Sheet-metal shops want to load large sheets into a press brake, follow them up during the bend and stack the parts without two people lifting. They need a floor-mounted, six-axis industrial arm for press brake tending.

The heaviest sheet is 3,000 × 1,500 × 2 mm steel, about 71 kg, and the gripper weighs about 50 kg. Stacks stand on the floor on any side, and customers won't dig a pit. Sheets travel at die height, about 1,000 mm, where the arm's turning body must not block them. The hall is dusty and has oil mist. The arm may stand without power over long shutdowns and must still know its position.

We are a medium-sized machine builder with machining, gear cutting, fabrication, painting and assembly. Foundries, forges, moulders, heat treaters and makers of drives and electrical parts supply us.

| Target | Value |
|---|---|
| Payload at the tool flange | 130 kg |
| Reach, first axis to wrist centre | 2,865 mm |
| Low pick | flange facing down, 300 mm above the floor, 2 m out |
| Turn about the base | ±180° |
| Speed | at least 90°/s for the three main axes, 180°/s for the wrist |
| Repeatability | ±0.1 mm |
| Mass without cabinet | at most 1,100 kg |
| Base on the floor | within 900 × 900 mm |
| Tool interface | ISO 9409-1-125-6-M10 |
| Protection | IP54 |
| Supply | three-phase 400 V |
| Position kept without power | 6 months |
| Safety | ISO 10218-1, with mechanical stops on the main axes |
| Volume | 200 a year |
| Works cost without cabinet | €20,000 |

# The design

**What the sheet asks of the arm**

Sheet and gripper come to 121 kg, so 130 kg is the load: 1,275 N at the flange. The hardest static case is the arm straight out and level. The hardest blow is a main axis running into its stop.

**A low shoulder, far forward**

The shoulder axis lies 400 mm above the floor and 560 mm in front of axis 1. Everything that turns with the turret, apart from the arm, then stays below 800 mm, and a sheet at 1,000 mm passes over it. At 900 mm, the 394 mm shoulder drum would reach up to 1,097 mm.

The remaining 2,305 mm is split into a 680 mm upper arm and a 1,625 mm forearm. Two equal links of about 1,150 mm would fold closer, but leaned back 70° their elbow would stand 520 mm behind axis 1. The short link keeps this to 79 mm. The price is a dead zone: the wrist centre can't come closer to the shoulder than about 1.1 m in front.

The upper arm stands on one side only. The forearm runs 80 mm beside axis 1, because the leaned-back elbow passes motor 1. That motor's near side is at most 74 mm from the middle, and the elbow housing is 92 mm deep on that side.

**Holding the load at full reach**

From axis 2 to the flange is 680 + 1,625 + 245 = 2,550 mm, so the payload asks 3,250 N m. With the arm's own weight the estimate is 6,740 N m. Axis 2 gives 48 N m × 183 × 0.8, capped by its reducer at 7,000 N m.

The 260 N m left over decides two things. A shoulder only 250 mm out would need 310 mm more arm, which adds 395 N m. And the forearm tube is aluminium: its plain 172 mm section with a 9 mm wall would weigh about 14 kg more in iron, 1.3 m out, which takes about 180 N m. Iron wrist castings would use up the rest.

A gas or spring balancer would relieve the drive, but adds a cylinder and two pivots to buy and service. By the estimate the bare drive holds the load, so the cost aim decides against it.

**Six drives from three motor sizes**

| Axis | Ratio | Rated / peak, N m | Motor speed at top speed |
|---|---|---|---|
| 1 | 160 | 3,300 / 8,250 | 2,990 rpm |
| 2 | 183 | 7,000 / 17,500 | 3,230 rpm |
| 3 | 170 | 4,350 / 10,900 | 3,000 rpm |
| 4 | 137 | 700 / 1,750 | 4,660 rpm |
| 5 | 136 | 600 / 1,500 | 4,490 rpm |
| 6 | 85 | 410 / 1,030 | 3,000 rpm |

Axis 3 must hold an estimated 3,830 N m. Axis 5 needs 1,275 × 0.245 = 312 N m for a load at the flange, and so does axis 4 with the wrist bent square. Axis 6 carries a load centre up to 0.32 m off its line. On axis 1 the payload's inertia is 130 × 3.11² = 1,260 kg m², and the arm roughly doubles it; peak torque then reaches top speed in about 0.6 s.

Axes 1 and 2 share a 7.5 kW motor, axis 3 has 5 kW, and the wrist has three of 2 kW, all wound for 400 V. Motor 1 could give more than its reducer bears, but a common size is cheaper to buy and stock. The reducers are bought cycloidal units, whose own bearings carry the joints. Planetary gearboxes cost less, but their backlash counts over 2.5 m of arm.

Motors 2, 3 and 6 sit in line with their reducers. Axes 1 and 4 need a free middle for cables, so a pinion drives a centre gear and a hollow reducer. An in-line motor on axis 5 would stick out sideways by more than 220 mm. It lies across the wrist body instead, 234 mm behind the axis, and drives through a 20 mm HTD 8M belt. Peak pull is 11 N m / 0.0306 m = 360 N before losses. The large pulley is dished, so that this pull falls between its two bearings.

**Castings for the links**

At 200 sets a year, sand casting suits the closed, hollow links. Welded boxes need fixtures and stress relief for every piece, and metal dies for parts this size would not pay back. Base, turret, upper arm and elbow housing are ductile iron, which is stiffer and cheaper; the weight of the last two is already in the 6,740 N m. Forearm tube, wrist body, wrist head and belt cover are aluminium A356. The shapes get draft, 3 mm of stock on machined faces, and openings for the cores, some of which then serve as hatches.

The base stands on eight M20 anchors. Axis 2's peak torque alone loads the farthest one with up to about 13 kN, depending on where the arm points.

**Smaller pieces**

The pinions and centre gears are hobbed from 16MnCr5 and case hardened. Rings, caps and pulleys are turned from 6061 aluminium. The tool flange is 42CrMo4, 23 mm thick, with six M10 threads on a 125 mm circle. Flat covers and brackets are laser-cut steel sheet, which needs no tooling.

**Stopping a runaway**

Axes 1 to 3 have a stop each way, all with the same block of soft aluminium under a thin pad. Rubber buffers that take the same energy would need much more travel. On axis 2 the worst push is (17,500 + 6,740) N m / 0.197 m = 123 kN. Between the screw holes the block has 1,261 mm² and typically yields at about 130 kN. To survive a stall it needs 98 N/mm², which its temper doesn't guarantee; a full-speed run crushes it. Two screws then free it for renewal.

A fixed stop on axis 1 would cost part of the turn through its own width. A tooth on the turret therefore pushes a swinging dog against one of two blocks, which leaves ±180° and about 1.6° more each way.

**Cables, grease and position memory**

Fourteen leads and hoses enter at the back of the base and rise through a 53 mm tube in axis 1. Four of them end at motors 1 and 2. Taking the other ten through axis 2, and eight of them on through axis 3, would need two more gear stages and hollow reducers. They pass these joints in outside loops, held by clamps. The wrist's leads start at a connector in the elbow, so that about 1.2 m of free length takes the ±200° twist of axis 4.

Lip seals, O-rings and gaskets close the joints and covers. Two 8.5 Ah cells feed the encoders: 17 Ah / 1.8 mA = 9,400 h, or 13 months.

**Building and servicing it**

Turret and base are joined upside down, so that the carrier screws go in from above. Reducer 2, motor 2, upper arm, elbow and forearm tube follow. The roll drive is built on the bench and screwed on from outside; the wrist can later come off whole with it and free motor 4. Then come wrist, head and harness, and last the grease. Reamed hole pairs set each axis to zero.

**Check against the brief**

- Payload: not shown yet. Axis 2 has 4% of its rated torque in hand at the flange, but on estimated weights, which must be worked out from the models. Each 100 mm that the load's centre lies beyond the flange takes another 128 N m, so deep grippers need a lower load at full reach. In any pose, axis 5 carries the full load only up to about 0.45 m from its own line, so a large sheet must be gripped near its middle; the buyer must still say where the load's centre lies.
- Reach: met, 560 + 680 + 1,625 = 2,865 mm.
- Low pick: met, with axis 2 leaning back 8° and the forearm sloping down 19°.
- Turn: met, ±180°.
- Speed: met, 106 to 112°/s against 90, and 198 to 212°/s against 180. Motor 2 gives its full torque continuously only to about 1,500 rpm, so full load at top speed is short-time duty; its heating over a loading cycle is still to be worked out.
- Repeatability: not shown. Axis 1's gears are drawn with 0.3 mm of play at 135 mm radius, which alone makes 0.19 mm at full reach, nearly all of the 0.2 mm that ±0.1 mm spans. The pair must run closer before the arm is tested.
- Mass: met, the links add up to an estimated 973 kg of 1,100 kg; the 950 kg specified must be raised.
- Base: met, 814 × 724 mm with the sockets; the plugs and their cables need more room behind it.
- Tool interface and supply: met, six M10 on 125 mm and motors for 400 V.
- IP54: to be tested. The base is open below and needs a seal to the floor, which isn't in the model yet.
- Position memory: met, 13 months by calculation against 6.
- ISO 10218-1: stops are provided; crash tests and assessment are to be done. The blocks have only 5% between stall and typical yield: a minimum must be specified, or their section enlarged.
- Works cost: not costed; quotes must show whether €20,000 is kept. No balancer, three motor sizes, sand castings and outside cable loops serve it.

The outside loops can be snagged and will wear first; their life is to be tested. The controller alone keeps the forearm off the base and the floor; the assessment must settle whether its limits have to be safety-rated.

design.py (build123d, millimetres) builds the pieces and their assembly, and ends with product, the parts list, where each made piece names the folder of its shop programs. Its other words: bodies: what moves as one, the first standing still; joins: how the copies of a body hold; joints: a tree, each at 0 in the pose drawn; stops: copies that meet at the end of a range; couples: gears, screws, belts and cables; followers: pushed along until they touch; cables: drawn only; order: each copy with the way it comes from, and how far; show: about six seconds of the product at work; stands: false if it is held, hung or bolted down; mounted: what a wall, door or bench holds; pushed: stays until it is moved on; yearly: how many are made in a year; spec: the ratings, loads, sizes and flows of such a product; drives: what moves each axis; tools: tool points with their payload. Part 1 of 5:

FILE: design.py
"""Six-axis press brake arm: payload 130 kg, reach 2865 mm, floor mounted."""

import math
from functools import cache
from typing import NamedTuple

from build123d import *


# ---------------------------------------------------------------- skeleton
SHOULDER_OUT, SHOULDER_HEIGHT = 560, 400
UPPER_ARM, FOREARM, HAND = 680, 1625, 245
SIDE_OFFSET = 80  # axis 4 runs beside axis 1, so that the folded forearm clears motor 1
SWING, LEAN, FOLD, TILT = 45, 52.5, 78.5, 60

FIT = 0.03  # play of a pilot in its bore, off the pilot; a pilot that centres a gear has no more
PLAY = 0.12  # more play for a milled pilot that only locates a link
PRESS, SLIP = 0.02, 0.02  # a bearing's seat is so much under its size, or over it where the ring slides in out of sight
DOWEL_FLOAT = 2  # a dowel's slot is so much longer than wide
LEAD = 1  # lead-in chamfer of pilots and bores
STOCK = 3  # machining stock on castings
DRAFT = 1.5
GASKET, GASKET_GAP = 1.5, 1.2  # rubber sheet, and what the screws leave of it

HERE = Location()
DOWN = Rot(180, 0, 0)  # frames whose z points along -z, -y, +y, +x and -x
NEAR, FAR = Rot(90, 0, 0), Rot(-90, 0, 0)
REAR, FRONT = Rot(0, 90, 0), Rot(0, -90, 0)

PITCH = {3: 0.5, 4: 0.7, 5: 0.8, 6: 1, 8: 1.25, 10: 1.5, 12: 1.75, 16: 2, 20: 2.5}
TAP_DRILL = {3: 2.5, 4: 3.3, 5: 4.2, 6: 5, 8: 6.8, 10: 8.5, 12: 10.2, 16: 14, 20: 17.5}
CLEARANCE = {3: 3.4, 4: 4.5, 5: 5.5, 6: 6.6, 8: 9, 10: 11, 12: 13.5, 16: 17.5}  # ISO 273, medium
COUNTERBORE = {4: 8, 5: 10, 6: 11, 8: 15, 10: 18, 12: 20, 16: 26}
HEAD_D = {3: 5.5, 4: 7, 5: 8.5, 6: 10, 8: 13, 10: 16, 12: 18, 16: 24}  # ISO 4762
WASHERS = {8: (16, 1.6), 10: (20, 2)}  # ISO 10673: hardened, and captive on the screws that bear on cast aluminium


def polar(radius, angle):
    return radius * math.cos(math.radians(angle)), radius * math.sin(math.radians(angle))


def ring(radius, count, start=0):
    return [polar(radius, start + 360 * k / count) for k in range(count)]


def arcs(radius, middles, count, step):
    """Groups of points on one circle, each group about one of the middle angles."""
    return [polar(radius, middle + step * (k - (count - 1) / 2)) for middle in middles for k in range(count)]


def corners(width, height, x=0, y=0):
    return [(x + a * width / 2, y + b * height / 2) for a, b in ((1, 1), (-1, 1), (-1, -1), (1, -1))]


def placed(frame, points):
    return [tuple((frame * Pos(x, y)).position)[:2] for x, y in points]


class Holes(NamedTuple):
    """Like holes that go into a face, against its z. With a pitch they are tapped to depth, and drilled further."""
    face: Location
    points: list
    d: float
    depth: float
    pitch: float = 0
    drilled: float = 0

    def on(self, frame):
        return self._replace(face=frame * self.face)

    @property
    def core(self):
        return TAP_DRILL[self.d] if PITCH.get(self.d) == self.pitch else self.d - self.pitch

    @property
    def mouths(self):
        return [self.face * Pos(x, y) for x, y in self.points]


class Bolts(NamedTuple):
    """Screws through a joint face, whose z points to their heads; the heads bear at grip above it."""
    face: Location
    points: list
    size: int
    length: int
    grip: float
    washer: bool = False

    def on(self, frame):
        return self._replace(face=frame * self.face)

    @property
    def seats(self):
        return [self.face * Pos(x, y, self.grip) for x, y in self.points]

    @property
    def shank(self):
        return self.length - (WASHERS[self.size][1] if self.washer else 0)

    @property
    def tapped(self):
        depth = math.ceil(self.shank - self.grip + 1.5 * PITCH[self.size])
        return Holes(self.face, self.points, self.size, depth, PITCH[self.size], math.ceil(depth + 2 * PITCH[self.size]))

    def tapped_through(self, wall):
        return Holes(self.face, self.points, self.size, wall + 2 * PITCH[self.size], PITCH[self.size], wall + 4 * PITCH[self.size])

    @property
    def clear(self):
        return Holes(self.face * Pos(0, 0, self.grip), self.points, CLEARANCE[self.size], self.grip + 0.5)

    def sunk(self, depth):
        return Holes(self.face * Pos(0, 0, self.grip + depth), self.points, WASHERS[self.size][0] + 2 if self.washer else COUNTERBORE[self.size], depth)


class Dowel(NamedTuple):
    """A pin that clocks two pieces, half in each; it is pressed into the one below the face."""
    face: Location
    point: tuple
    d: int
    length: int

    def on(self, frame):
        return self._replace(face=frame * self.face)

    @property
    def place(self):
        return self.face * Pos(*self.point, -self.length / 2)

    @property
    def below(self):
        return Holes(self.face, [self.point], self.d, self.length / 2 + 1)

    @property
    def above(self):
        return Holes(self.face * Pos(*self.point) * DOWN, [(0, 0)], self.d, self.length / 2 + 3)

    @property
    def slot(self):
        """Instead of the hole above, where a spigot or another pin locates the piece: its x points away from the middle, so that this pin only clocks."""
        return self.above._replace(face=self.above.face * Rot(0, 0, -math.degrees(math.atan2(*self.point[::-1]))), d=self.d + SLIP)


def port(face, drilled, size=10):
    """A grease port, tapped with a pitch of 1 for a DIN 71412 nipple or a DIN 906 plug."""
    return Holes(face, [(0, 0)], size, size + 2, 1, drilled)


def zero_hole(face):
    """One of a reamed pair, one on each side of a joint: the pins of the zeroing gauge enter both only with that axis at zero."""
    return Holes(face, [(0, 0)], 6, 8)


def eye_thread(face):
    """For an M12 hoist ring, by which a casting is lifted into place"""
    return Holes(face, [(0, 0)], 12, 21, PITCH[12], 25)


# ---------------------------------------------------------------- motors: flange face at z = 0, shaft along +z, sockets on +x
class Motor(NamedTuple):
    name: str
    kg: float
    newton_metres: float
    side: float
    flange: float
    length: float
    cap_d: float
    cap: float
    pilot_d: float
    pilot: float
    bolt_circle: float
    screw: tuple  # size, length
    shaft_d: float
    shaft: float
    key: tuple  # DIN 6885: width, height, length, depth in the shaft
    end_screw: int
    power_at: float
    threads: tuple  # of the power and the encoder socket
    stator_d: float
    rotor_d: float  # with the stack's length, it gives the rated torque at about 15 kPa in the air gap
    stack: float
    winding: float  # how far the end windings stand beyond the stack

    @property
    def bolts(self):
        return Bolts(DOWN, ring(self.bolt_circle / 2, 4, 45), *self.screw, self.flange)

    @property
    def sockets(self):
        return Pos(self.side / 2 + SOCKET_BOSS, 0, -self.power_at) * REAR, Pos(self.cap_d / 2 + SOCKET_BOSS, 0, -self.length - self.cap / 2) * REAR

    @property
    def keyway_to(self):
        return self.shaft_d / 2 - self.key[3] + self.key[1] + 0.3

    @property
    def o_ring(self):
        return round(self.pilot_d) + 4


SOCKET_BOSS, SOCKET_DEPTH, SHAFT_COLLAR = 4, 8, 4
WINDING_GAP, BEARING_HUB = 2, 4  # from the end windings to the end shields, whose hubs carry the bearings inside them
LARGE = Motor("AC servo motor 180, 7.5 kW, 48 N m at 28 A, to 3500 rpm, 400 V, with shaft seal, 24 V brake and absolute encoder", 44, 48, 180, 18, 325, 110, 50, 114.3, 3, 200, (12, 35), 35, 79, (10, 8, 50, 5), 12, 295, (40, 17), 164, 106, 180, 16)
MIDDLE = Motor("AC servo motor 150, 5 kW, 32 N m at 16 A, to 3500 rpm, 400 V, with shaft seal, 24 V brake and absolute encoder", 25, 32, 150, 15, 250, 96, 55, 130, 4, 165, (10, 30), 28, 58, (8, 7, 40, 4), 8, 170, (32, 17), 134, 94, 150, 12)
SMALL = Motor("AC servo motor 90, 2 kW, 6.4 N m at 5.5 A, to 5000 rpm, 400 V, with shaft seal, 24 V brake and absolute encoder", 6, 6.4, 90, 10, 188, 84, 34, 70, 3, 100, (6, 20), 16, 35, (5, 5, 20, 3), 5, 125, (16, 12), 76, 50, 110, 8)


# ---------------------------------------------------------------- reducers: back of the case's flange at z = 0, output along +z
class Reducer(NamedTuple):
    name: str
    ratio: float
    newton_metres: int
    case_d: float
    flange: float
    pilot_d: float
    pilot: float
    carrier_d: float
    height: float
    recess_d: float
    input_d: float
    case_bolts: Bolts
    carrier_bolts: Bolts
    dowel: Dowel
    crank_at: float  # the bearing of one of its three cranks
    cord: float  # of its O-rings
    grease: tuple = ()  # ways through the carrier

    @property
    def grease_seats(self):
        """In the link's face, for an O-ring round each of those ways."""
        return Holes(Pos(0, 0, self.height) * DOWN, [(x, -y) for x, y in self.grease], GREASE_RING[0] + 2 * GREASE_RING[1], 0.8 * GREASE_RING[1])

    @property
    def o_rings(self):
        """Bores of the rings on the case's pilot and in the carrier's face."""
        return self.pilot_d - 2 * self.cord + 1, self.recess_d + 6


SPIGOT, RECESS = 5, 12  # a link's spigot, and the carrier's recess for it
GROOVE_AT = 8  # of the O-ring on a case's pilot
GREASE_RING = (11, 2)


def reducer(kind, ratio, newton_metres, case, pilot, carrier, recess_d, input_d, case_bolts, carrier_bolts, dowel, crank_at, cord, grease=()):
    name, output = f"{kind} reducer {case[0]}, {ratio}:1, {newton_metres} N m", Pos(0, 0, carrier[1])
    return Reducer(name, ratio, newton_metres, *case, *pilot, *carrier, recess_d, input_d, Bolts(HERE, *case_bolts, case[1]), Bolts(output, *carrier_bolts), Dowel(output, *dowel), crank_at, cord, grease)


SHOULDER_GROUPS, ELBOW_GROUPS, GREASE_WAY_4, GREASE_WAY_5, GREASE_WAY_6 = (80, 200, 320), (112, 292), 60, 330, 240
R1 = reducer("hollow cycloidal", 35.6, 3300, (440, 40), (380, 25), (340, 90), 150, 84, (ring(206, 24, 7.5), 12, 60), (arcs(140, (60, 180, 300), 6, 14), 16, 55, 27), (polar(104, 180), 12, 30), 120, 3, (polar(140, 240),))
R2 = reducer("cycloidal", 183, 7000, (360, 40), (308, 84), (284, 78), 110, 56, (ring(167, 24, 7.5), 12, 60), (arcs(120, SHOULDER_GROUPS, 9, 11.5) + arcs(90, SHOULDER_GROUPS, 4, 22), 12, 45, 24), (polar(120, 20), 12, 30), 20, 3, (polar(92, 140), polar(92, 260)))
R3 = reducer("cycloidal", 170, 4900, (340, 28), (292, 15), (274, 105), 90, 46, (ring(158, 24, 7.5), 10, 45), (arcs(124, ELBOW_GROUPS, 7, 10.5) + arcs(102, ELBOW_GROUPS, 3, 13), 10, 50, 31), (polar(118, 20), 12, 30), 80, 3, (polar(114, 200), polar(114, 216)))
R4 = reducer("hollow cycloidal", 52, 980, (248, 65), (200, 18), (176, 87), 110, 46, (ring(114, 16, 11.25), 8, 80), (arcs(72, (0, 120, 240), 5, 20), 8, 30, 13), (polar(72, 300), 8, 20), 0, 2, (polar(72, GREASE_WAY_4),))
R5 = reducer("cycloidal", 121, 600, (183, 24), (152, 24), (136, 46), 70, 24, (ring(84, 16, 11.25), 6, 60), (arcs(55, (30, 150, 270), 4, 24), 8, 35, 21, True), (polar(55, 90), 6, 16), 30, 2, (polar(55, GREASE_WAY_5),))
R6 = reducer("cycloidal", 85, 410, (152, 22), (124, 22), (110, 52), 56, 28, (ring(69, 16, 11.25), 6, 35), (arcs(48, (60, 180, 300), 4, 25), 6, 30, 16), (polar(44, 0), 6, 16), 60, 2, (polar(44, GREASE_WAY_6),))


# ---------------------------------------------------------------- gears, tubes, bearings
class Stage(NamedTuple):
    """Pinion and centre gear before a hollow reducer. Each gear is drawn from its face toward the motor, z = 0."""
    module: float
    pinion_teeth: int
    gear_teeth: int
    width: float
    at: float  # of the centre gear, in the reducer's frame
    web: float
    hub_d: float
    hub: float
    bore: float
    sleeve_flange: tuple  # diameter, thickness
    screws: tuple  # radius, size, length, grip

    @property
    def distance(self):
        return self.module * (self.pinion_teeth + self.gear_teeth) / 2

    @property
    def ratio(self):
        return self.gear_teeth / self.pinion_teeth

    @property
    def bolts(self):
        return Bolts(Pos(0, 0, self.web) * DOWN, ring(self.screws[0], 6), *self.screws[1:])


STAGE_1 = Stage(2.5, 24, 108, 30, -66, 16, 75, 12, 64, (130, 13), (55, 6, 20, 9))
STAGE_4 = Stage(1.5, 22, 58, 14, -54, 12, 40, 11, 34, (76, 11), (30.5, 4, 16, 7.5))
BACKLASH = 0.06  # of the module, on each gear
GEAR_1_POCKET = 230
PINION_1_LENGTH, PINION_1_TEETH, PINION_1_SHANK, PINION_1_COLLAR, PINION_1_ROOM = 137, 34, 50, 53, 40
PINION_1_BEARING = 80  # from its end at the motor
PINION_4_LENGTH, PINION_4_TEETH, PINION_4_HUB = 32, 16, 28
END_WASHERS = {12: (39, 5), 5: (22, 3)}
GEAR_1_BEARING, PINION_BEARING, GEAR_4_BEARING, PULLEY_BEARING = (75, 95, 10), (50, 80, 16), (40, 52, 7), (17, 40, 12)
SEAL_1, SEAL_4, SEAL_5 = (60, 80, 8), (32, 42, 5), (25, 35, 7)
PINION_CIRCLIP, PULLEY_CIRCLIP = (47, 57, 2, 2.15), (42.5, 35, 1.75, 1.85)  # DIN 471 50 x 2 and DIN 472 40 x 1.75: groove, free edge, thickness, width of the groove
# A ball bearing in each hollow reducer's carrier locates its input sleeve, and with it the centre gear, whose own bearing floats.
# Each ring stands between a shoulder and a snap ring: SW 75 and SB 95 in reducer 1, SW 40 and SB 52 in reducer 4
SLEEVE_BEARINGS = {R1.name: (GEAR_1_BEARING, (72.8, 79.6, 2, 2.2), (97.2, 90.4, 2.5, 2.7)), R4.name: (GEAR_4_BEARING, (38.5, 43.1, 1.5, 1.6), (53.5, 48.9, 1.5, 1.6))}
SLEEVE_BEARING_AT, SLEEVE_LAND, SLEEVE_END, SLEEVE_GAP = 10, 1.5, 5, 0.5  # its place beyond the discs, its inner ring's shoulder, the sleeve's end beyond it, and the sleeve's room in the carrier


class CableTube(NamedTuple):
    """Drawn from the seat of its flange, z = 0; the flange lies above it."""
    d: float
    bore: float
    flange_d: float
    flange: float
    low: float
    high: float
    bolts: Bolts
    lead_in: tuple  # for the lip of its seal, to DIN 3760: off the radius, and its length

    @property
    def o_ring(self):
        return self.d - 2.5, TUBE_CORD

    @property
    def groove(self):
        """For that ring, which keeps the grease from creeping along the tube: root diameter, from, to."""
        return self.d - 1.6 * TUBE_CORD, -TUBE_GROOVE_AT - 1, -TUBE_GROOVE_AT + 1


TUBE_CORD, TUBE_GROOVE_AT = 1.5, 7
TUBE_1 = CableTube(60, 53, 88, 5, -12, 178, Bolts(HERE, ring(37, 4, 45), 5, 16, 5), (1.9, 7))
TUBE_4 = CableTube(32, 27, 56, 4, -183, 4, Bolts(HERE, ring(22.5, 3, 30), 4, 12, 4), (1.4, 5))

# ---------------------------------------------------------------- hard stops of axes 1 to 3
# Each is a block of soft aluminium under a thin pad. It bears its drive's peak torque and the arm's weight, 123 kN at most, and yields from 130 kN.
# A run into it at top speed with the rated load upsets it, and it is then renewed: 4.6 kJ turn axis 1 on by 7 degrees, 2.9 kJ axis 2 by 5, and 1.4 kJ axis 3 by 4.
CRUSH_BLOCK, STOP_PAD = (50.8, 28.575, 50), (50, 28, 4)  # along x, y and z of their seat
STOP_REACH = CRUSH_BLOCK[2] + STOP_PAD[2]
CRUSH_BOLTS = Bolts(HERE, [(-14, 0), (14, 0)], 6, 16, 6)
RANGE_2, RANGE_3, OVERRUN = (-70, 90), (-200, 68), 1.5  # a stop lies so far past its limit
ZERO_FOLD = 80  # the forearm's fold with axis 3 at zero; it then meets its stop 6 degrees before it would meet the shoulder drum

# ---------------------------------------------------------------- base: +x toward its connector box
FOOT, FOOT_SIDE = 28, [(-362, 376, 150), (250, 322, 200), (358, 190, 60)]
BASE_HEIGHT, BASE_TOP_R, BASE_LOW_R, BASE_WALL, WELL_R = 140, 285, 308, 18, 229
BASE_SEAT, BASE_SEAT_R, DECK_UNDER = 85, 176, 55
BOX_END, BOX_HALF, BOX_HEIGHT, BOX_MOUTH = 416, 152, 125, (244, 86)
ANCHORS = Holes(Pos(0, 0, FOOT), [(x, side * y) for side in (1, -1) for x, y in ((-305, 215), (-200, 305), (172, 290), (290, 228))], 24, FOOT + 1)  # for M20 anchors
ANCHOR_SEATS = Holes(Pos(0, 0, FOOT + 1), ANCHORS.points, 44, 3)
FLOOR_PINS = Holes(DOWN, [(-130, 328), (-130, -328)], 16, 18)
EYE_BOSS, EYE_BOSS_TOP, EYE_BOSS_AT = (84, 54), 58, (350, 50)  # four M20 eyes on bosses lift the robot; the front ones' radius and bearing
FRONT_EYES = Holes(Pos(0, 0, EYE_BOSS_TOP), [polar(EYE_BOSS_AT[0], side * EYE_BOSS_AT[1]) for side in (1, -1)], 20, 34, PITCH[20], 39)
REAR_BOSS_D, REAR_BOSS_TOP = 56, 40  # an eye's shank is 30 long
REAR_EYES = Holes(Pos(0, 0, REAR_BOSS_TOP), [(-285, 295), (-285, -295)], 20, REAR_BOSS_TOP + 5, PITCH[20], REAR_BOSS_TOP + 10)
EYE_SEATS = [Holes(eyes.face * Pos(0, 0, 1), eyes.points, ANCHOR_SEATS.d, ANCHOR_SEATS.depth) for eyes in (FRONT_EYES, REAR_EYES)]
BOX_BLEND = 45  # between the cone and the near side of the connector box
BASE_RIBS, BASE_RIB = (134, 162, 198, 226), 22
BASE_DRIVE = Pos(0, 0, BASE_SEAT + R1.height) * DOWN  # axis 1, the same in base and turret
TUBE_1_AT = Pos(0, 0, BASE_SEAT + SPIGOT)
# Grease enters reducer 1 from below, through a line under the deck, and leaves through the dome
DECK_PORT = port(BASE_DRIVE * Pos(*R1.grease[0], BASE_SEAT + R1.height - DECK_UNDER), 34)
INLET_BEARING, INLET_WALL, COUPLING = 120, 19, 16  # the last is how far a coupling stands out
BASE_INLET = port(Rot(0, 0, INLET_BEARING) * Pos(305, 0, 48) * REAR, INLET_WALL + 6)._replace(depth=INLET_WALL + 4)
PLATE_THICK, BRACKET_THICK = 3.04, 6.35  # plain covers, and plates that are tapped
CONNECTOR_PLATE = (292, 116)
BOX_FACE = Pos(BOX_END, 0, BOX_HEIGHT / 2) * Rot(90, 90, 0)  # its x runs across the box, its y up
BOX_ROOM = (264, 91)
CONNECTOR_BOLTS = Bolts(BOX_FACE, corners(272, 96) + [(0, 50), (0, -50)], 6, 16, GASKET_GAP + BRACKET_THICK)
CONNECTOR_SEAT = BOX_FACE * Pos(0, 0, GASKET_GAP)


class Socket(NamedTuple):
    """A heavy-duty bulkhead housing on the connector plate; its lever lies along -y."""
    at: Location
    cut: float
    flange: float
    span: float

    @property
    def screws(self):
        return corners(self.span, SOCKET_SPAN)


SOCKET_CUT, SOCKET_FLANGE, SOCKET_SPAN, SOCKET_HEIGHT, SOCKET_INSERT = 35, (43, 4), 32, 28, 14
SOCKETS = POWER_SOCKET, SIGNAL_SOCKET = Socket(Pos(-30, -10), 112, 140, 130), Socket(Pos(90, 0) * Rot(0, 0, 90), 66, 93, 83)  # sizes 24 B and 10 B
SOCKET_BOLTS = Bolts(Pos(0, 0, BRACKET_THICK), [point for socket in SOCKETS for point in placed(socket.at, socket.screws)], 4, 10, SOCKET_FLANGE[1])
AIR_AT, EARTH_AT, AIR_THREAD, AIR_WAY, FITTING_REACH = (0, 28), (-70, 28), 10, 4, 12
LEAD_ENTRY = (6, 5)  # in the back of the tool socket
WASHER_THICK = 1.6
LOCK_WASHER, EARTH_WIRE = (6.4, 11, 0.7), 4  # DIN 6798 A: bore, outside and thickness when tightened
EARTH_LUG_THICK, EARTH_LUG_REACH, EARTH_LUG_BARREL = 1, 12, 10
EARTH_BOLT = Bolts(Pos(*EARTH_AT) * DOWN, [(0, 0)], 6, 8, LOCK_WASHER[2] + EARTH_LUG_THICK)
EARTH_LUG_AT = EARTH_BOLT.face * Pos(0, 0, LOCK_WASHER[2])
BONDING_BOLT = Bolts(Pos(290, 118, BOX_HEIGHT - 2), [(0, 0)], 6, 8, LOCK_WASHER[2])  # the base's own earth, on a bare spot
BONDING_SPOT = Holes(BONDING_BOLT.face * Pos(0, 0, 3), [(0, 0)], 18, 3)
BATTERY_PAD, BATTERY_CASE, BATTERY_HEIGHT = Pos(344, BOX_HALF + 2, 76) * FAR, (130, 82), 43  # a sealed case on the far side of the connector box
BATTERY_SEAT, SEAT_CUTTER = (BATTERY_CASE[0] + 8, BATTERY_CASE[1] + 10), 50  # it is cut from above, and the cutter runs out in the cone
BATTERY_ROOM, BATTERY_CORNER, BATTERY_DEPTH, BATTERY_SUNK = (104, 76), 6.35, 40, 5
BATTERY_AT = BATTERY_PAD * Pos(0, 0, GASKET_GAP + BATTERY_HEIGHT) * DOWN  # at its rim
BATTERY_BOLTS = Bolts(HERE, corners(117, 56), 4, 50, GASKET_GAP + BATTERY_HEIGHT - BATTERY_SUNK)
BATTERY_SCREWS = BATTERY_BOLTS.on(BATTERY_AT.inverse() * BATTERY_PAD)
LID_AT = BATTERY_AT * DOWN
LID_BOLTS = Bolts(HERE, corners(117, 32), 4, 10, GASKET_GAP + PLATE_THICK)
BOARD, BOARD_THICK, BOARD_OUTLET, STANDOFF, STANDOFF_D = (100, 74), 1.6, (-25, 0), 10, 4.2
BOARD_HOLES = corners(BOARD[0] - 9, BOARD[1] - 9)
BATTERY_WAY = Holes(Pos(0, 0, BATTERY_DEPTH) * DOWN, [(-34, 0)], 20, BATTERY_HEIGHT - BATTERY_DEPTH + 0.5)  # in the case's floor, over a gland in the box's wall
BOX_WALL = BATTERY_PAD.position.Y - BOX_ROOM[0] / 2
BATTERY_GLAND = Holes(BATTERY_PAD, BATTERY_WAY.points, 12, BOX_WALL + 3, 1.5, BOX_WALL + 6)
CELLS_AT, CELL_ROWS, HOLDER_PINS, HOLDER_HOLES = 11.5, (-17.7, 17.7), 55.6, (3.8, 31.8)  # holders for C cells: their places, pin to pin, and the diameter and span of their holes
RATING_PLATE, RATING_THICK, RATING_BEARING, RATING_LEAN = (86, 74), 0.91, -48, 12
RATING_FACE = Rot(0, 0, RATING_BEARING) * Pos(291, 0, 88) * Rot(0, -RATING_LEAN, 0) * Rot(90, 90, 0)
RATING_BOLTS = Bolts(RATING_FACE, corners(76, 64), 3, 6, RATING_THICK)
DOG_PIVOT, DOG_PAD, DOG_NOSE, DOG_TAIL, DOG_WIDTH, DOG_HEIGHT, DOG_SWING = 388, 142, 132, 30, 42, 28, 28
DOG_POINT, DOG_CORNER = (16, 14), 5  # the bevels of its nose, along and across: the tooth meets it near its centre line, and can't jam it
DOG_AT, DOG_BOSS_D = Pos(DOG_PIVOT, 0, DOG_PAD), 52
DOG_POST, DOG_POST_HEIGHT, DOG_CIRCLIP = 40, 34, (37.5, 46, 1.75, 1.85)  # the dog swings on a post of the base, under a circlip DIN 471 40 x 1.75
DOG_GROOVE = DOG_CIRCLIP[0], DOG_HEIGHT + 0.3, DOG_HEIGHT + 0.3 + DOG_CIRCLIP[3]
DOG_PAD_REACH, DOG_PAD_RISE = 71, 13  # a block's seat from the pivot, and above the dog's underside
DOG_LUGS = [DOG_AT * Rot(0, 0, -side * DOG_SWING) * Pos(-DOG_PAD_REACH, side * (DOG_WIDTH / 2 + STOP_REACH), DOG_PAD_RISE) * Rot(0, 0, 90 - 90 * side) for side in (1, -1)]  # each lies along its y
DOG_LUG_FACE, DOG_LUG_BACK, DOG_LUG_TOP = (-38, 56), ((410, 149), (310, 149)), 16  # a lug stands on the side wall of the connector box
DOG_DECK, DOG_DECK_TOP = (66, 220), 138  # it ties the two lugs together
DOG_STOPS = [lug * Rot(90 - DRAFT, 0, 0) for lug in DOG_LUGS]
MARK_BEARING, MARK_R = -35, 266
BASE_ZERO = zero_hole(Pos(*polar(MARK_R, MARK_BEARING), BASE_HEIGHT))

# ---------------------------------------------------------------- turret: origin on the floor, the shoulder toward -x
SKIRT_R, SKIRT_LOW, SKIRT_TOP, DOME_TOP, TURRET_WALL = 250, 145, 240, 330, 14
CASE_ROOM_R, DECK, DECK_TOP = 226, 245, 265
DRUM_R, DRUM_FACE, MOTOR_2_FACE, MOTOR_PAD_R = 197, -165, -15, 120
SHOULDER = Pos(-SHOULDER_OUT, 0, SHOULDER_HEIGHT)
TURRET_DRIVE = SHOULDER * Pos(0, DRUM_FACE, 0) * NEAR  # axis 2
NECK = [(100, -140, 50, 200, 300), (-20, -160, 55, 195, 372), (-140, -162, 55, 190, 442), (-260, -162, 35, 190, 505), (-380, -160, -10, 200, 555), (-500, -156, -45, 225, 570)]  # x, near, far, low, high
NECK_EDGE = 34
MOTOR_1_BEARING, MOTOR_1_TURN, MOTOR_1_FACE, MOTOR_2_TURN = 85, 115, 350, -8
PINION_AXIS = Pos(*polar(STAGE_1.distance, MOTOR_1_BEARING))
MOTOR_1_AT = PINION_AXIS * Pos(0, 0, MOTOR_1_FACE) * Rot(0, 0, MOTOR_1_TURN) * DOWN
MOTOR_2_AT = SHOULDER * Pos(0, MOTOR_2_FACE, 0) * NEAR * Rot(0, 0, MOTOR_2_TURN)
MOTOR_2_BORE = 38  # right through the wall, so that it is cut in line with the reducer's pilot
PINION_WAY, PINION_SEAT = 72, MOTOR_1_FACE - SHAFT_COLLAR - PINION_1_BEARING - PINION_BEARING[2] - 1
PINION_RELIEF, PINION_RELIEF_TO = PINION_BEARING[1] + 0.6, PINION_SEAT + PINION_BEARING[2] + 4  # the bearing drops freely through it
GEAR_1_SEAT, SEAL_1_SEAT, TUBE_1_WAY, COLLAR_D, COLLAR_TOP = 254, 262, 72, 96, 276
BELL_FLANGE, BELL_ROOM, BELL_THROAT, BELL_FLARE, BELL_HEIGHT = (77, 3), (62, 7.5), 48, 10, 20  # the bell mouth in that way: its flange and the room for the tube's end, across and high
TURRET_HATCH, HATCH_PAD, HATCH_MOUTH = Pos(-290, 62, 335) * FAR, (140, 120), (96, 76)
HATCH_BOLTS = Bolts(TURRET_HATCH, corners(118, 98), 6, 16, GASKET_GAP + PLATE_THICK)
ENTRY_FRAME, ENTRY_CUT = (92, 70, 17), (64, 50)  # a split cable entry frame, over an opening that the motors' plugs pass
ENTRY_BOLTS = Bolts(HERE, corners(80, 56), 4, 20, ENTRY_FRAME[2])
POWER_ENTRIES, ENCODER_ENTRIES = [(-15, 10), (15, 10)], [(-15, -14), (15, -14)]  # of motors 2 and 1
POWER_D, ENCODER_D = (16, 16, 13.5, 10, 10, 10), 5.5  # the motors' cables
SMALL_GLAND, CONDUIT_GLAND = (12, 4.5, 10), (50, 35, 14)  # thread, way when closed on the cable, length of thread
BRACKET_PAD, BRACKET_FOOT, BRACKET_CORNER = Pos(-256, DRUM_FACE, 258) * NEAR, (90, 96), 10  # the bracket's foot shuts the window by which the harness leaves
BRACKET_AT, CABLE_WINDOW_D = BRACKET_PAD * Pos(0, 0, GASKET_GAP), 72
BRACKET_BOLTS = Bolts(BRACKET_PAD, corners(70, 76), 6, 20, GASKET_GAP + BRACKET_THICK)
BRACKET_RADIUS, BRACKET_BEND = 8, 108
BRACKET_LEG = Pos(BRACKET_FOOT[0] / 2, 0, BRACKET_THICK + BRACKET_RADIUS) * Rot(0, -BRACKET_BEND, 0) * Pos(0, 0, -BRACKET_RADIUS)  # its inner face, from the end of the bend
BRACKET_CLAMP, BRACKET_SLOPE = (116, -10), 16  # the clamp on the leg, and how far its bore points down
GLAND_HOLE, LOCK_NUT = CONDUIT_GLAND[0] + 0.5, (60, 6)  # across flats, and thick
SPARE_PAD = Pos(-62, -184, 338) * NEAR
SPARE_HOLES = Holes(SPARE_PAD, [(-16, 0), (18, 0)], 10, 16, 1.5, 20)
TOOTH_TIP, TOOTH_NOSE, TOOTH_FLANK, TOOTH_LOW, TOOTH_HIGH = 314, 12, 15, 148, 222  # it strikes the dog: its reach, its nose's radius, half its angle
MARK_LUG, MARK_LUG_HALF = Rot(0, 0, MARK_BEARING) * Pos(SKIRT_R, 0, 192), 12
ZERO_2 = SHOULDER * Rot(0, -105, 0)
TURRET_ZEROS = [zero_hole(MARK_LUG * Pos(MARK_R - SKIRT_R, 0, MARK_LUG_HALF))._replace(depth=2 * MARK_LUG_HALF + 1), zero_hole(ZERO_2 * Pos(0, -150, DRUM_R))]
ARM_PARTING, FRONT_LUG, REAR_LUG = -228, 57.5, 46  # the last two are the faces of the arm's lugs, in degrees from its centre line
HUB_LUG = Rot(0, 159, 0) * Pos(27, ARM_PARTING, 198)  # the end of the hub's skirt, which meets the forward stop
HUB_LUG_BACK = (34, 9, 30)  # its back is bowed, so that it stays behind the block: how far along, how much lower, and the radius
TRACK_R, TRACK_FLOOR, TRACK_ARC = 222, 61, (-80, 140)  # the back of the arm is relieved for that stop: out to this radius, so far from the drum's face, and between these angles
DRUM_SEAT_R = R2.case_d / 2 + 2


def shoulder_stop(limit, lug, rise):
    """The seat on the turret for the stop that a lug meets so far inside the arm's parting; its x runs along axis 2, toward the drum"""
    way = math.copysign(1, limit)
    struck = SHOULDER * Rot(0, -limit - way * OVERRUN, 0) * lug * Rot(0, 0, -2 * way * DRAFT)
    return struck * Pos(-way * STOP_REACH, rise, 0) * Rot(0, 90 * way, 0) * Rot(0, 0, 90)


SHOULDER_STOPS = [shoulder_stop(RANGE_2[0], Rot(0, REAR_LUG, 0) * Pos(0, ARM_PARTING, 254), 26.5), shoulder_stop(RANGE_2[1], HUB_LUG, 32)]
# Behind each stands a horn of the turret. The rear one in sections along its seat's x: the seat's two edges, then the corners of the back
REAR_HORN = [(-29, (-19, 19), (19, -34), (-19, -28)), (38, (-21, 60), (92, -104), (-21, -44)), (80, (-10, 60), (92, -104), (-10, -40))]
FORWARD_HORN, FORWARD_HORN_ARC = [(183, -60), (183, 57, 2), (217, 57, 3), (217, -20, 20), (192, -60)], (25, 59)  # the other follows the drum's rim
DRUM_PORT = port(SHOULDER * Rot(0, -55, 0) * Pos(0, -116, DRUM_R), 44)
DRUM_HOLES = [Holes(SHOULDER * Rot(0, angle, 0) * Pos(0, -146, DRUM_R), [(0, 0)], 10, 15, 1.5, 18) for angle in (-41, -34)]  # for a hoist bracket, or for a block that meets the arm's front lug and narrows its range
SKIRT_EYES = [eye_thread(Rot(0, 0, bearing) * Pos(SKIRT_R - 0.5, 0, 204) * REAR) for bearing in (10, 130)]
DOME_PLUG, DOME_COLUMN = (16, 1.5), 34  # outlet and air vent of gear room 1, in a column through the cable chamber
DOME_PORTS = Holes(Pos(0, 0, DOME_TOP), [(70, 30), (100, 5)], DOME_PLUG[0], 14, DOME_PLUG[1], DOME_TOP - DECK + 1)

# ---------------------------------------------------------------- upper arm: origin on axis 2, z toward axis 3
HUB_2_R, HUB_3_R, WAIST_R = 196, 170, 1250
ARM_SKIRT, ARM_INNER, ARM_WALL, ARM_EDGE = -168, -214, 14, 16
ARM_CROWN = [(-200, -288), (380, -362), (860, -328)]  # z, y of the outer face
ARM_BEND = (130, 350)  # between these the inner face steps out past the forearm
DISH_2_R, DISH_2, DISH_3_R, DISH_3, MOTOR_3_FACE, MOTOR_3_PAD_R = 166, -280, 145, -319, -321, 98
ELBOW_FACE = -92  # seat of reducer 3, from axis 4
ARM_DRIVE_2 = Pos(0, DRUM_FACE, 0) * NEAR
ARM_DRIVE_3 = Pos(0, ELBOW_FACE - SIDE_OFFSET, UPPER_ARM) * NEAR
MOTOR_3_AT = Pos(0, MOTOR_3_FACE, UPPER_ARM) * FAR * Rot(0, 0, 90)
INPUT_3_WAY, ARM_WINDOWS, ARM_WINDOW_D = 60, ((0, 290), (-65, 425)), 90
ARM_PAD_FACE = -366
ARM_BRACKETS = [Pos(0, ARM_PAD_FACE, 192) * NEAR, Pos(108, ARM_PAD_FACE, 545) * NEAR * Rot(0, 0, 162)]  # each at its clamp, its tail along y
ARM_BRACKET_BOLTS = Bolts(HERE, [(0, 55), (0, 90)], 8, 16, BRACKET_THICK)
ARM_BOSS = Pos(-153, -262, 280) * FRONT
ARM_BOSS_HOLES = Holes(ARM_BOSS, [(-14, 0), (14, 0)], 8, 10, 1.25, 13)
ARM_PORTS = [port(ARM_DRIVE_2 * Pos(*R2.grease[0], DRUM_FACE - DISH_2), 44), port(ARM_DRIVE_2 * Pos(*R2.grease[1], DRUM_FACE - DISH_2), 44),
             *(port(Pos(x, DISH_3, UPPER_ARM + y) * NEAR, 50) for x, y in R3.grease)]  # the outlets of reducers 2 and 3
ZERO_3 = 135  # round axis 3, back from the forearm
ARM_ZEROS = [zero_hole(SHOULDER.inverse() * ZERO_2 * Pos(0, -190, HUB_2_R - 1))._replace(depth=6), zero_hole(Pos(0, ARM_PARTING - 6, UPPER_ARM) * Rot(0, ZERO_3 - ZERO_FOLD, 0) * Pos(0, 0, HUB_3_R))]
ARM_EYES = [eye_thread(Pos(HUB_2_R - 1, -263, 0) * REAR), eye_thread(Pos(HUB_3_R - 2, -299, UPPER_ARM) * REAR)]

# ---------------------------------------------------------------- elbow housing: origin on axes 3 and 4, z along the forearm
ELBOW_R, ELBOW_NEAR, ELBOW_FAR, ELBOW_WALL, ELBOW_TOP = 174, -115, 92, 13, 275
ELBOW_REAR, ELBOW_SLOPE = 126, 18
ELBOW_SIDE = [(-ELBOW_R, 70, 150), (-116, 252, 40), (ELBOW_REAR, 252, 40)]
ELBOW_DRIVE = Pos(0, ELBOW_FACE, 0) * NEAR
ELBOW_HATCH, ELBOW_HATCH_D, ELBOW_COVER_D = Pos(0, ELBOW_FAR + 4, 0) * FAR, 170, 212
ELBOW_HATCH_BOLTS = Bolts(ELBOW_HATCH, ring(96, 6), 6, 16, GASKET_GAP + PLATE_THICK)
ROOT_R, ROOT_FLANGE, ROOT_PILOT_D, ROOT_PILOT = 125, 23, 166, 6
ROOT = Pos(0, 0, ELBOW_TOP)
ROOT_BOLTS = Bolts(HERE, ring(111, 24, 7.5), 10, 40, ROOT_FLANGE, True)
ROOT_DOWEL = Dowel(HERE, polar(94, 0), 10, 24)
OUTLET_AT, OUTLET_WAY, OUTLET_D, OUTLET_LENGTH, OUTLET_FLANGE = Pos(ELBOW_REAR + 3, -48, 172) * REAR, 44, 62, 78, (88, 10)
OUTLET_BORE, OUTLET_THREAD = 42, (50, 1.5, 16)  # for an M50 conduit gland
OUTLET_BOLTS = Bolts(HERE, ring(37.5, 4, 45), 6, 20, OUTLET_FLANGE[1])
DRAIN_D, DRAIN_AT, DRAIN_FOOT = 30, -ELBOW_R - 3, 110
CHAMBER_3, CHAMBER_WALL = 26, 10  # the grease room behind reducer 3, and the wall that parts it from the harness
# The wrist's leads begin on that wall, under the hatch, so that the whole forearm takes the twist of axis 4: 200 degrees on 1.18 m
WRIST_CONNECTOR, CONNECTOR_FOOT, CONNECTOR_BOSS = (70, 50, 34), (20, 74, 4), (80, 84, 8)
WRIST_CONNECTOR_AT = Pos(-16, ELBOW_FACE + CHAMBER_3 + CHAMBER_WALL + CONNECTOR_BOSS[2], 0) * FAR * Rot(0, 0, -90)  # its x runs along the forearm
WRIST_CONNECTOR_BOLTS = Bolts(HERE, [(-24, -31), (-24, 31)], 4, 12, CONNECTOR_FOOT[2])
ELBOW_PORT = port(Pos(-165.5, -72, 90) * Rot(0, ELBOW_SLOPE, 0) * FRONT, 54)  # the inlet of that room
ELBOW_ZERO = zero_hole(Rot(0, ZERO_3, 0) * Pos(0, -78, ELBOW_R - 2))
RIB_Z, RIB_HALF, RIB_FACE, RIB_PAD_AT = 222, 29, -129, -112  # the band across the near face; its ends meet the stops of axis 3
RIB_ENDS = (Pos(-127.5, 0, RIB_Z) * Rot(0, ELBOW_SLOPE, 0) * FRONT, Pos(131, 0, RIB_Z) * REAR)
ELBOW_STOPS = [Pos(0, -SIDE_OFFSET, UPPER_ARM) * Rot(0, -ZERO_FOLD - limit, 0) * end * Rot(DRAFT, 0, 0) * Pos(0, RIB_PAD_AT, STOP_REACH) * Rot(0, 180, 0)
               for end, limit in zip(RIB_ENDS, (RANGE_3[1] + OVERRUN, RANGE_3[0] - OVERRUN))]  # on the upper arm
ELBOW_BLOCK_BACK, ELBOW_BLOCK_TOP = [(118, 342), (50, 326)], -174  # the boss behind both stops

# ---------------------------------------------------------------- forearm tube and roll drive
ROLL = 1065  # seat of reducer 4, from axis 3
HOUSING_R, HOUSING_LENGTH, HOUSING_PILOT_D, HOUSING_LIP = 128, 75, 240, 4
TUBE_R, TUBE_WALL, TUBE_MOUTH_R, TUBE_LENGTH = 86, 9, 72, ROLL - HOUSING_LENGTH - ELBOW_TOP
BULGE_FROM, BULGE_FULL, BULGE_OUT, BULGE_HALF, BULGE_WALL = 395, 480, 116, 58, 8
TUBE_BOSSES = (170, 550)
TUBE_BOSS_HOLES = Holes(Pos(TUBE_R + 15, 0, 0) * REAR, [(-z, 0) for z in TUBE_BOSSES], 8, 14, 1.25, 18)
TUBE_HATCH, TUBE_HATCH_PAD, TUBE_HATCH_MOUTH = Pos(0, TUBE_R + 4, 550) * FAR, (100, 160), (68, 128)  # a hand reaches the plugs of motor 4 through it
TUBE_HATCH_BOLTS = Bolts(HERE, corners(84, 140) + ring(42, 2), 5, 12, GASKET_GAP + PLATE_THICK)
ROLL_DRIVE = Pos(0, 0, ROLL)
HOUSING_BACK = Pos(0, 0, -HOUSING_LENGTH)
FRONT_FLANGE, FLANGE_BACK, BACK_CUTTER = 22, (98, 14, 130), 100  # the seat of the screws behind it: inner radius, length, half its angle
HOUSING_BOLTS = Bolts(HOUSING_BACK * DOWN, arcs(108, (0,), 12, 23), 8, 40, FRONT_FLANGE, True)  # from outside, so that the wrist comes off whole and frees motor 4
HOUSING_DOWEL = Dowel(HOUSING_BACK, polar(108, 0), 8, 20)
MOTOR_4_AT = HOUSING_BACK * Pos(-STAGE_4.distance, 0)
GEAR_ROOM_D, GEAR_ROOM, GEAR_4_SEAT, SEAL_4_SEAT, TUBE_4_WAY, PINION_4_WAY = 100, -57, -66, -71, 34, 42
HOUSING_PORT = port(Pos(HOUSING_R, 0, -38) * REAR, 82)
ANGLE_THICK, ANGLE_RADIUS, ANGLE_WIDTH, ANGLE_FOOT, ANGLE_CORNER = 4.76, 5, 50, 31, 10  # the bracket that holds the leads beyond axis 4
ANGLE_BOLTS = Bolts(HERE, [(22, -13), (22, 13)], 6, 16, ANGLE_THICK)
GUIDE_AT, GUIDE, GUIDE_THICK, GUIDE_THROAT = HOUSING_BACK * DOWN, (-14.5, 49, 50), 12, 24  # the bell mouth before tube 4: from motor 4's side, to, and across
GUIDE_BOLTS = Bolts(HERE, [(40, -15), (40, 15)], 5, 20, GUIDE_THICK)
BLOCK_AT, BLOCK_WIDTH = Pos(3 - HOUSING_R, 0, -24) * FRONT, 30  # its x runs along the forearm
BLOCK_SIDE = [(-20, 0), (20, 0), (20, 14, 8.5), (106, 14), (106, 32), (26, 32, 10), (20, 38), (-20, 38)]
BLOCK_BOLTS = Bolts(HERE, [(-10, 0), (10, 0)], 8, 45, 30)
BLOCK_DOWELS = [Dowel(HERE, (side * 14, side * 10), 5, 16) for side in (1, -1)]
BLOCK_ZERO = zero_hole(Pos(100, 0, 32))._replace(depth=19)
RING_R, RING_THICK, WRIST_PILOT_D, WRIST_PILOT = 131, 26, 184, 4
RING_AT = Pos(0, 0, R4.height)
RING_SKIRT, RING_SKIRT_R = 17, 123  # it hangs over the screws of case 4, and under the zero block's finger
RING_ZERO = zero_hole(Pos(-RING_R, 0, (BLOCK_AT * BLOCK_ZERO.face).position.Z - R4.height) * FRONT)._replace(depth=RING_R - RING_SKIRT_R + 1)
RING_PORT = port(Rot(0, 0, GREASE_WAY_4) * Pos(RING_R, 0, 11) * REAR, 63)  # the outlet of reducer 4
RING_WAY = R4.grease_seats.on(Pos(0, 0, -R4.height))._replace(d=6, depth=12)
CLAMP_BRACKET, CLAMP_LEG = Pos(-30, 0, RING_THICK - WRIST_PILOT) * Rot(0, 0, 180), 74
ROLL_CLAMP = Pos(0, 0, CLAMP_LEG - 15) * FRONT * Rot(0, 0, -90)
WRIST_AT = ROLL + R4.height + RING_THICK

# ---------------------------------------------------------------- wrist body: origin at its flange
WRIST_FLANGE, WRIST_NECK, WRIST_BORE = 18, 80, 130
WRIST_BOLTS = Bolts(HERE, arcs(118, (270,), 18, 15), 8, 35, WRIST_FLANGE, True)  # none under the belt case, where no driver reaches
WRIST_DOWEL = Dowel(HERE, polar(103, 0), 8, 20)
WRIST_CENTRE = FOREARM - WRIST_AT
WRIST_NEAR, WRIST_INNER, BELT_FACE, WRIST_BOX, WRIST_HALF, WRIST_END_R, WRIST_WALL = -84, 88, 150, 277, 90, 109, 10
WRIST_DRIVE, FORK_TAPER = Pos(0, 128, WRIST_CENTRE) * NEAR, 165  # axis 5; the fork narrows over this length
FORK_ZERO = zero_hole(Pos(WRIST_END_R, 97, WRIST_CENTRE) * REAR)
WRIST_HATCH = Pos(WRIST_HALF + 2, 8, 154) * REAR  # under a cover like the forearm's; a hand reaches the plugs of motor 5 through it
CAP_THICK, CAP_ROOM, CAP_SEAL, CAP_HUB, CAP_HUB_D, CAP_WAY, CAP_SUNK = 32, 25, 27, 63, 50, 29, 10
CAP_BEARINGS = CAP_SEAL + SEAL_5[2] + 1  # the pair stands from here, with the belt's middle between them
CAP_BOLTS = Bolts(Pos(0, 0, R5.flange) * DOWN, R5.case_bolts.points, R5.case_bolts.size, R5.case_bolts.length, R5.flange + CAP_THICK - CAP_SUNK)
CAP_PORT = port(Pos(56, 0, CAP_THICK), 12, 6)
BELT_PITCH, BELT_WIDTH, BELT_THICK, BELT_CENTRES, BELT_TEETH = 8, 20, 2.6, 234, 84  # HTD 672-8M-20
PULLEY_TEETH, PULLEY_LENGTH, PULLEY_FLANGE, PITCH_LINE = (24, 27), 24, 2.5, 0.69
GROOVE_DEPTH, GROOVE_R, GROOVE_FLANK, TIP_R = 3.53, 2.675, 11.3, 0.874  # the groove H8M of ISO 13050, for 22 to 27 teeth
MOTOR_PLATE, MOTOR_PLATE_THICK, MOTOR_PLATE_SLOT = (140, 100), 7.94, 6
MOTOR_5_PLACE = Pos(0, BELT_FACE, WRIST_CENTRE - BELT_CENTRES) * FAR  # its y points to the flange
MOTOR_5_AT = MOTOR_5_PLACE * Rot(0, 0, 90)
MOTOR_PLATE_BOLTS = Bolts(HERE, corners(118, 66), 6, 20, MOTOR_PLATE_THICK + WASHER_THICK)
MOTOR_BAY = (98, 102)
PULLEY_HUB_D, PULLEY_HUBS, BELT_AT = 27, (8, 23), 15  # the belt lies so far above the belt face
PULLEY_WEB, PULLEY_ROOM, PULLEY_BOSS = (-9, -4), 52, (23, 1)  # the large pulley is dished over the cap's hub, and its boss clamps the inner rings
JACK_AT, JACK = MOTOR_5_PLACE * Pos(0, -66), (44, 15.875, 9.525)
JACK_SCREW = 35
JACK_BOLTS = Bolts(HERE, [(-14, 0), (14, 0)], 5, 20, JACK[2])
COVER_AT, COVER_DEPTH, COVER_WALL, COVER_LOW = Pos(0, BELT_FACE, WRIST_CENTRE) * FAR, 55, 5, 298  # its y points to the flange
COVER_BOLTS = Bolts(HERE, [*corners(162, 110, 0, 205), *(polar(100.5, angle) for angle in (20, -50, -130, 160))], 5, 50, 40)
COVER_DOME = (48, 22)  # over the end of the pulley's shaft
NIPPLE_WAY = Holes(Pos(0, 0, COVER_DEPTH), [(CAP_PORT.face.position.X, 0)], DRAIN_D, COVER_WALL + 1)  # for the grease gun
WRIST_PLATE_AT, WRIST_PLATE, WRIST_WINDOW = Pos(-4, WRIST_NEAR, 141) * NEAR, (136, 64), (104, 42)
WRIST_PLATE_BOLTS = Bolts(HERE, corners(122, 50), 4, 12, BRACKET_THICK)
WRIST_GROMMET, WRIST_GROMMET_D, WRIST_SOCKETS, WRIST_SOCKET_THREAD = (-14, -4), 26, [(38, 12), (38, -12)], 10
WRIST_GROMMET_WAYS = [(-2, 0.5), (7.5, -2.5)]  # for the power and the encoder lead
SPARE_ENTRY = Holes(Pos(0, 0, BRACKET_THICK), [(-42, -4)], 16, BRACKET_THICK + 3, 1.5, BRACKET_THICK + 6)  # plugged, for a user's own cable

WRIST_CLAMP = Pos(-10, 41, BRACKET_THICK) * Rot(0, 0, -10)
CLIP_HOLE = Holes(Pos(-WRIST_HALF, -32, 266) * FRONT, [(0, 0)], 5, 6, PITCH[5], 8)  # for the clip of a user's hose

# ---------------------------------------------------------------- wrist head: origin at the wrist centre, z toward the tool
HEAD_R, HEAD_BACK, HEAD_FRONT, HEAD_WALL, HEAD_DISC_R, HEAD_DISC = 76, 92, 170, 16, 88, 50
HEAD_DRIVE_5, CARRIER_5_SUNK = Pos(0, WRIST_DRIVE.position.Y, 0) * NEAR, 11
HEAD_DRIVE_6 = Pos(0, 0, HEAD_FRONT)
MOTOR_6_AT = Pos(0, 0, HEAD_BACK) * Rot(0, 0, 180)
HEAD_COVER_AT, HEAD_COVER_D, HEAD_COVER_THICK = Pos(0, HEAD_DISC, 0) * NEAR, 160, 1.9
HEAD_COVER_BOLTS = Bolts(HEAD_COVER_AT, [polar(71, angle) for angle in (25, -35, 155, 215)], 4, 10, HEAD_COVER_THICK)
HEAD_BRACKET_AT = Pos(0, -HEAD_R - 3, 76) * NEAR  # at its clamp
HEAD_BRACKET_BOLTS = Bolts(HERE, [(0, 34), (0, 54)], 6, 16, BRACKET_THICK)
HEAD_PORT = port(Pos(HEAD_R, 0, 124) * REAR, 30, 6)  # the inlet of reducer 6
DISC_PORT = port(HEAD_DRIVE_5 * Rot(0, 0, GREASE_WAY_5) * Pos(HEAD_DISC_R, 0, R5.height + 10) * REAR, 37, 6)  # the outlet of reducer 5
DISC_WAY = R5.grease_seats.on(HEAD_DRIVE_5)._replace(d=4, depth=10)
ZERO_6 = Rot(0, 0, -75)
HEAD_ZEROS = [zero_hole(Pos(HEAD_DISC_R, 70, 0) * REAR), zero_hole(ZERO_6 * Pos(HEAD_R, 0, 144) * REAR)]

# Tool flange to ISO 9409-1-125-6-M10.
FLANGE_D, FLANGE_RECESS = 160, (80, 8)
FLANGE_THICK = HAND - HEAD_FRONT - R6.height
TOOL_HOLES = Holes(Pos(0, 0, FLANGE_THICK), ring(62.5, 6, 30), 10, 16, 1.5, 19)
TOOL_DOWEL = Holes(Pos(0, 0, FLANGE_THICK), [polar(62.5, 0)], 10, 12)
FLANGE_ZERO = zero_hole(ZERO_6 * Pos(FLANGE_D / 2, 0, FLANGE_THICK / 2) * REAR)
FLANGE_PORT = port(Rot(0, 0, GREASE_WAY_6) * Pos(FLANGE_D / 2, 0, 9) * REAR, 39, 6)  # the outlet of reducer 6
FLANGE_WAY = R6.grease_seats.on(Pos(0, 0, -R6.height))._replace(d=4, depth=9)


# ---------------------------------------------------------------- cable clamps, DIN 3015-1: they stand on z = 0, the bore along y
class Clamp(NamedTuple):
    bore: float
    width: float
    depth: float
    height: float
    span: float
    screw: tuple  # size, length, grip

    @property
    def bolts(self):
        return Bolts(HERE, [(-self.span / 2, 0), (self.span / 2, 0)], *self.screw)


BIG_CLAMP, SMALL_CLAMP = Clamp(35, 71, 30, 58, 52, (6, 55, 49)), Clamp(22, 50, 30, 36, 33, (6, 35, 29))  # groups 5 and 3
BASE_CLAMP = BIG_CLAMP._replace(bore=42)  # it closes on a rubber wrap round all 14 leads, and takes their twist and pull off the sockets
HARNESS_CLAMP = Pos(312, 0, (BOX_HEIGHT - BOX_ROOM[1]) / 2) * Rot(0, 0, 90)
HARNESS_CLAMP_HOLES = BASE_CLAMP.bolts.on(HARNESS_CLAMP * Pos(0, 0, -HARNESS_CLAMP.position.Z) * DOWN).tapped_through(HARNESS_CLAMP.position.Z)
KEY_HOLES = Holes(HARNESS_CLAMP * Pos(0, 0, BOX_HEIGHT - HARNESS_CLAMP.position.Z), BASE_CLAMP.bolts.points, 12, 20, 1.5, 23)  # plugged, in the roof over its screws
TURRET_CLAMP = BRACKET_AT * BRACKET_LEG * Pos(*BRACKET_CLAMP) * Rot(0, 0, -90 - BRACKET_SLOPE)

# ---------------------------------------------------------------- where the links stand
BASE = Rot(0, 0, -SWING)
ARM = SHOULDER * Rot(0, LEAN, 0)
ELBOW = ARM * Pos(0, -SIDE_OFFSET, UPPER_ARM) * Rot(0, -FOLD, 0)
WRIST = ELBOW * Pos(0, 0, WRIST_AT)
HEAD = WRIST * Pos(0, 0, WRIST_CENTRE) * Rot(0, -TILT, 0)


# ---------------------------------------------------------------- features
def outline(points, plane=Plane.XY):
    """A sketch through (u, v) corners; a third number is that corner's radius."""
    with BuildSketch(plane) as sketch:
        Polygon(*[point[:2] for point in points], align=None)
        for u, v, radius in (point for point in points if len(point) == 3):
            fillet(sketch.vertices().sort_by_distance((u, v))[0], radius)
    return sketch.sketch


def oblong(width, height, radius, x=0, y=0):
    return [(u, v, radius) for u, v in corners(width, height, x, y)]


def turn(profile, frame=HERE, mode=Mode.ADD, arc=(0, 360)):
    """Revolves (radius, z) corners about the frame's z."""
    revolve(frame * Rot(0, 0, arc[0]) * outline(profile, Plane.XZ), Axis(frame), arc[1] - arc[0], mode=mode)


def pad(points, z0, z1, frame=HERE, taper=0, mode=Mode.ADD):
    """Extrudes an outline from z0 to z1 of the frame; with a taper it narrows on the way."""
    way = Axis(frame).direction * (1 if z1 > z0 else -1)
    extrude(frame * Pos(0, 0, z0) * (outline(points) if z1 > z0 else Rot(180, 0, 0) * outline([(p[0], -p[1], *p[2:]) for p in points])), abs(z1 - z0), way, taper=taper, mode=mode)


def rod(d, z0, z1, *frames, mode=Mode.ADD):
    with Locations(*[frame * Pos(0, 0, (z0 + z1) / 2) for frame in frames or [HERE]]):
        Cylinder(d / 2, abs(z1 - z0), mode=mode)


def bore(d, z0, z1, *frames):
    rod(d, z0, z1, *frames, mode=Mode.SUBTRACT)


def seat(d, mouth, floor, frame=HERE, lead=LEAD):
    """A bore with a lead-in at its mouth."""
    way = math.copysign(lead, floor - mouth)
    turn([(0, mouth), (d / 2 + lead, mouth), (d / 2, mouth + way), (d / 2, floor), (0, floor)], frame, Mode.SUBTRACT)


def face_off(d, z, top, frame=HERE, spigot_d=0, spigot=0, play=FIT + PLAY):
    """Takes the stock between z and top off a round face, and leaves a chamfered spigot in its middle."""
    radius, way = (spigot_d - play) / 2, math.copysign(1, top - z)
    middle = [(radius, z), (radius, z + way * (spigot - LEAD)), (radius - LEAD, z + way * spigot), (0, z + way * spigot)] if spigot else [(0, z)]
    turn([(0, top), (d / 2, top), (d / 2, z), *middle], frame, Mode.SUBTRACT)


def drill(*patterns):
    """Threads stand at their major diameter, with the tap drill beyond them."""
    cuts = []
    for holes in patterns:
        steps = [(holes.core / 2, -holes.depth), (holes.core / 2, -holes.drilled), (0, -holes.drilled)] if holes.drilled > holes.depth else [(0, -holes.depth)]
        with BuildPart() as tool:
            turn([(0, 1), (holes.d / 2, 1), (holes.d / 2, -holes.depth), *steps])
        cuts += [mouth * tool.part.solid() for mouth in holes.mouths]
    add(cuts, mode=Mode.SUBTRACT)


def dowel_slot(slot):
    """With round ends, and as wide as its dowel"""
    with BuildSketch() as sketch:
        SlotCenterToCenter(DOWEL_FLOAT, slot.d)
    extrude(slot.face * sketch.sketch, -slot.depth, mode=Mode.SUBTRACT)


def drill_point(hole):
    """The 118 degree point at the end of a port that crosses another hole."""
    turn([(0, 1 - hole.drilled), (hole.core / 2, -hole.drilled), (0, -hole.drilled - 0.3 * hole.core)], hole.face, Mode.SUBTRACT)


def groove(root_d, z0, z1, frame=HERE):
    """Round a shaft, for a circlip or an O-ring."""
    turn([(root_d / 2, z0), (root_d / 2 + 4, z0), (root_d / 2 + 4, z1), (root_d / 2, z1)], frame, Mode.SUBTRACT)


def stop_holes(seats):
    return [CRUSH_BOLTS.on(place).tapped for place in seats]


# ================================================================ castings
# Each is its outside as poured, less its cored room; make_... then cuts the seats, faces and holes.
def box_blend(z):
    """A section of the blend between the cone and the connector box."""
    radius, half = BASE_LOW_R - 1 - (BASE_LOW_R - BASE_TOP_R) * (z - FOOT - 2) / (BASE_HEIGHT - FOOT - 2), BOX_HALF + 1 - z * math.tan(math.radians(1.2))
    x = math.sqrt(radius ** 2 - half ** 2)
    return outline([(x - 20, -half - 30), (x, -half, BOX_BLEND), (x + 40, 0.5 - half), (x - 40, 12 - half)], Plane.XY.offset(z))
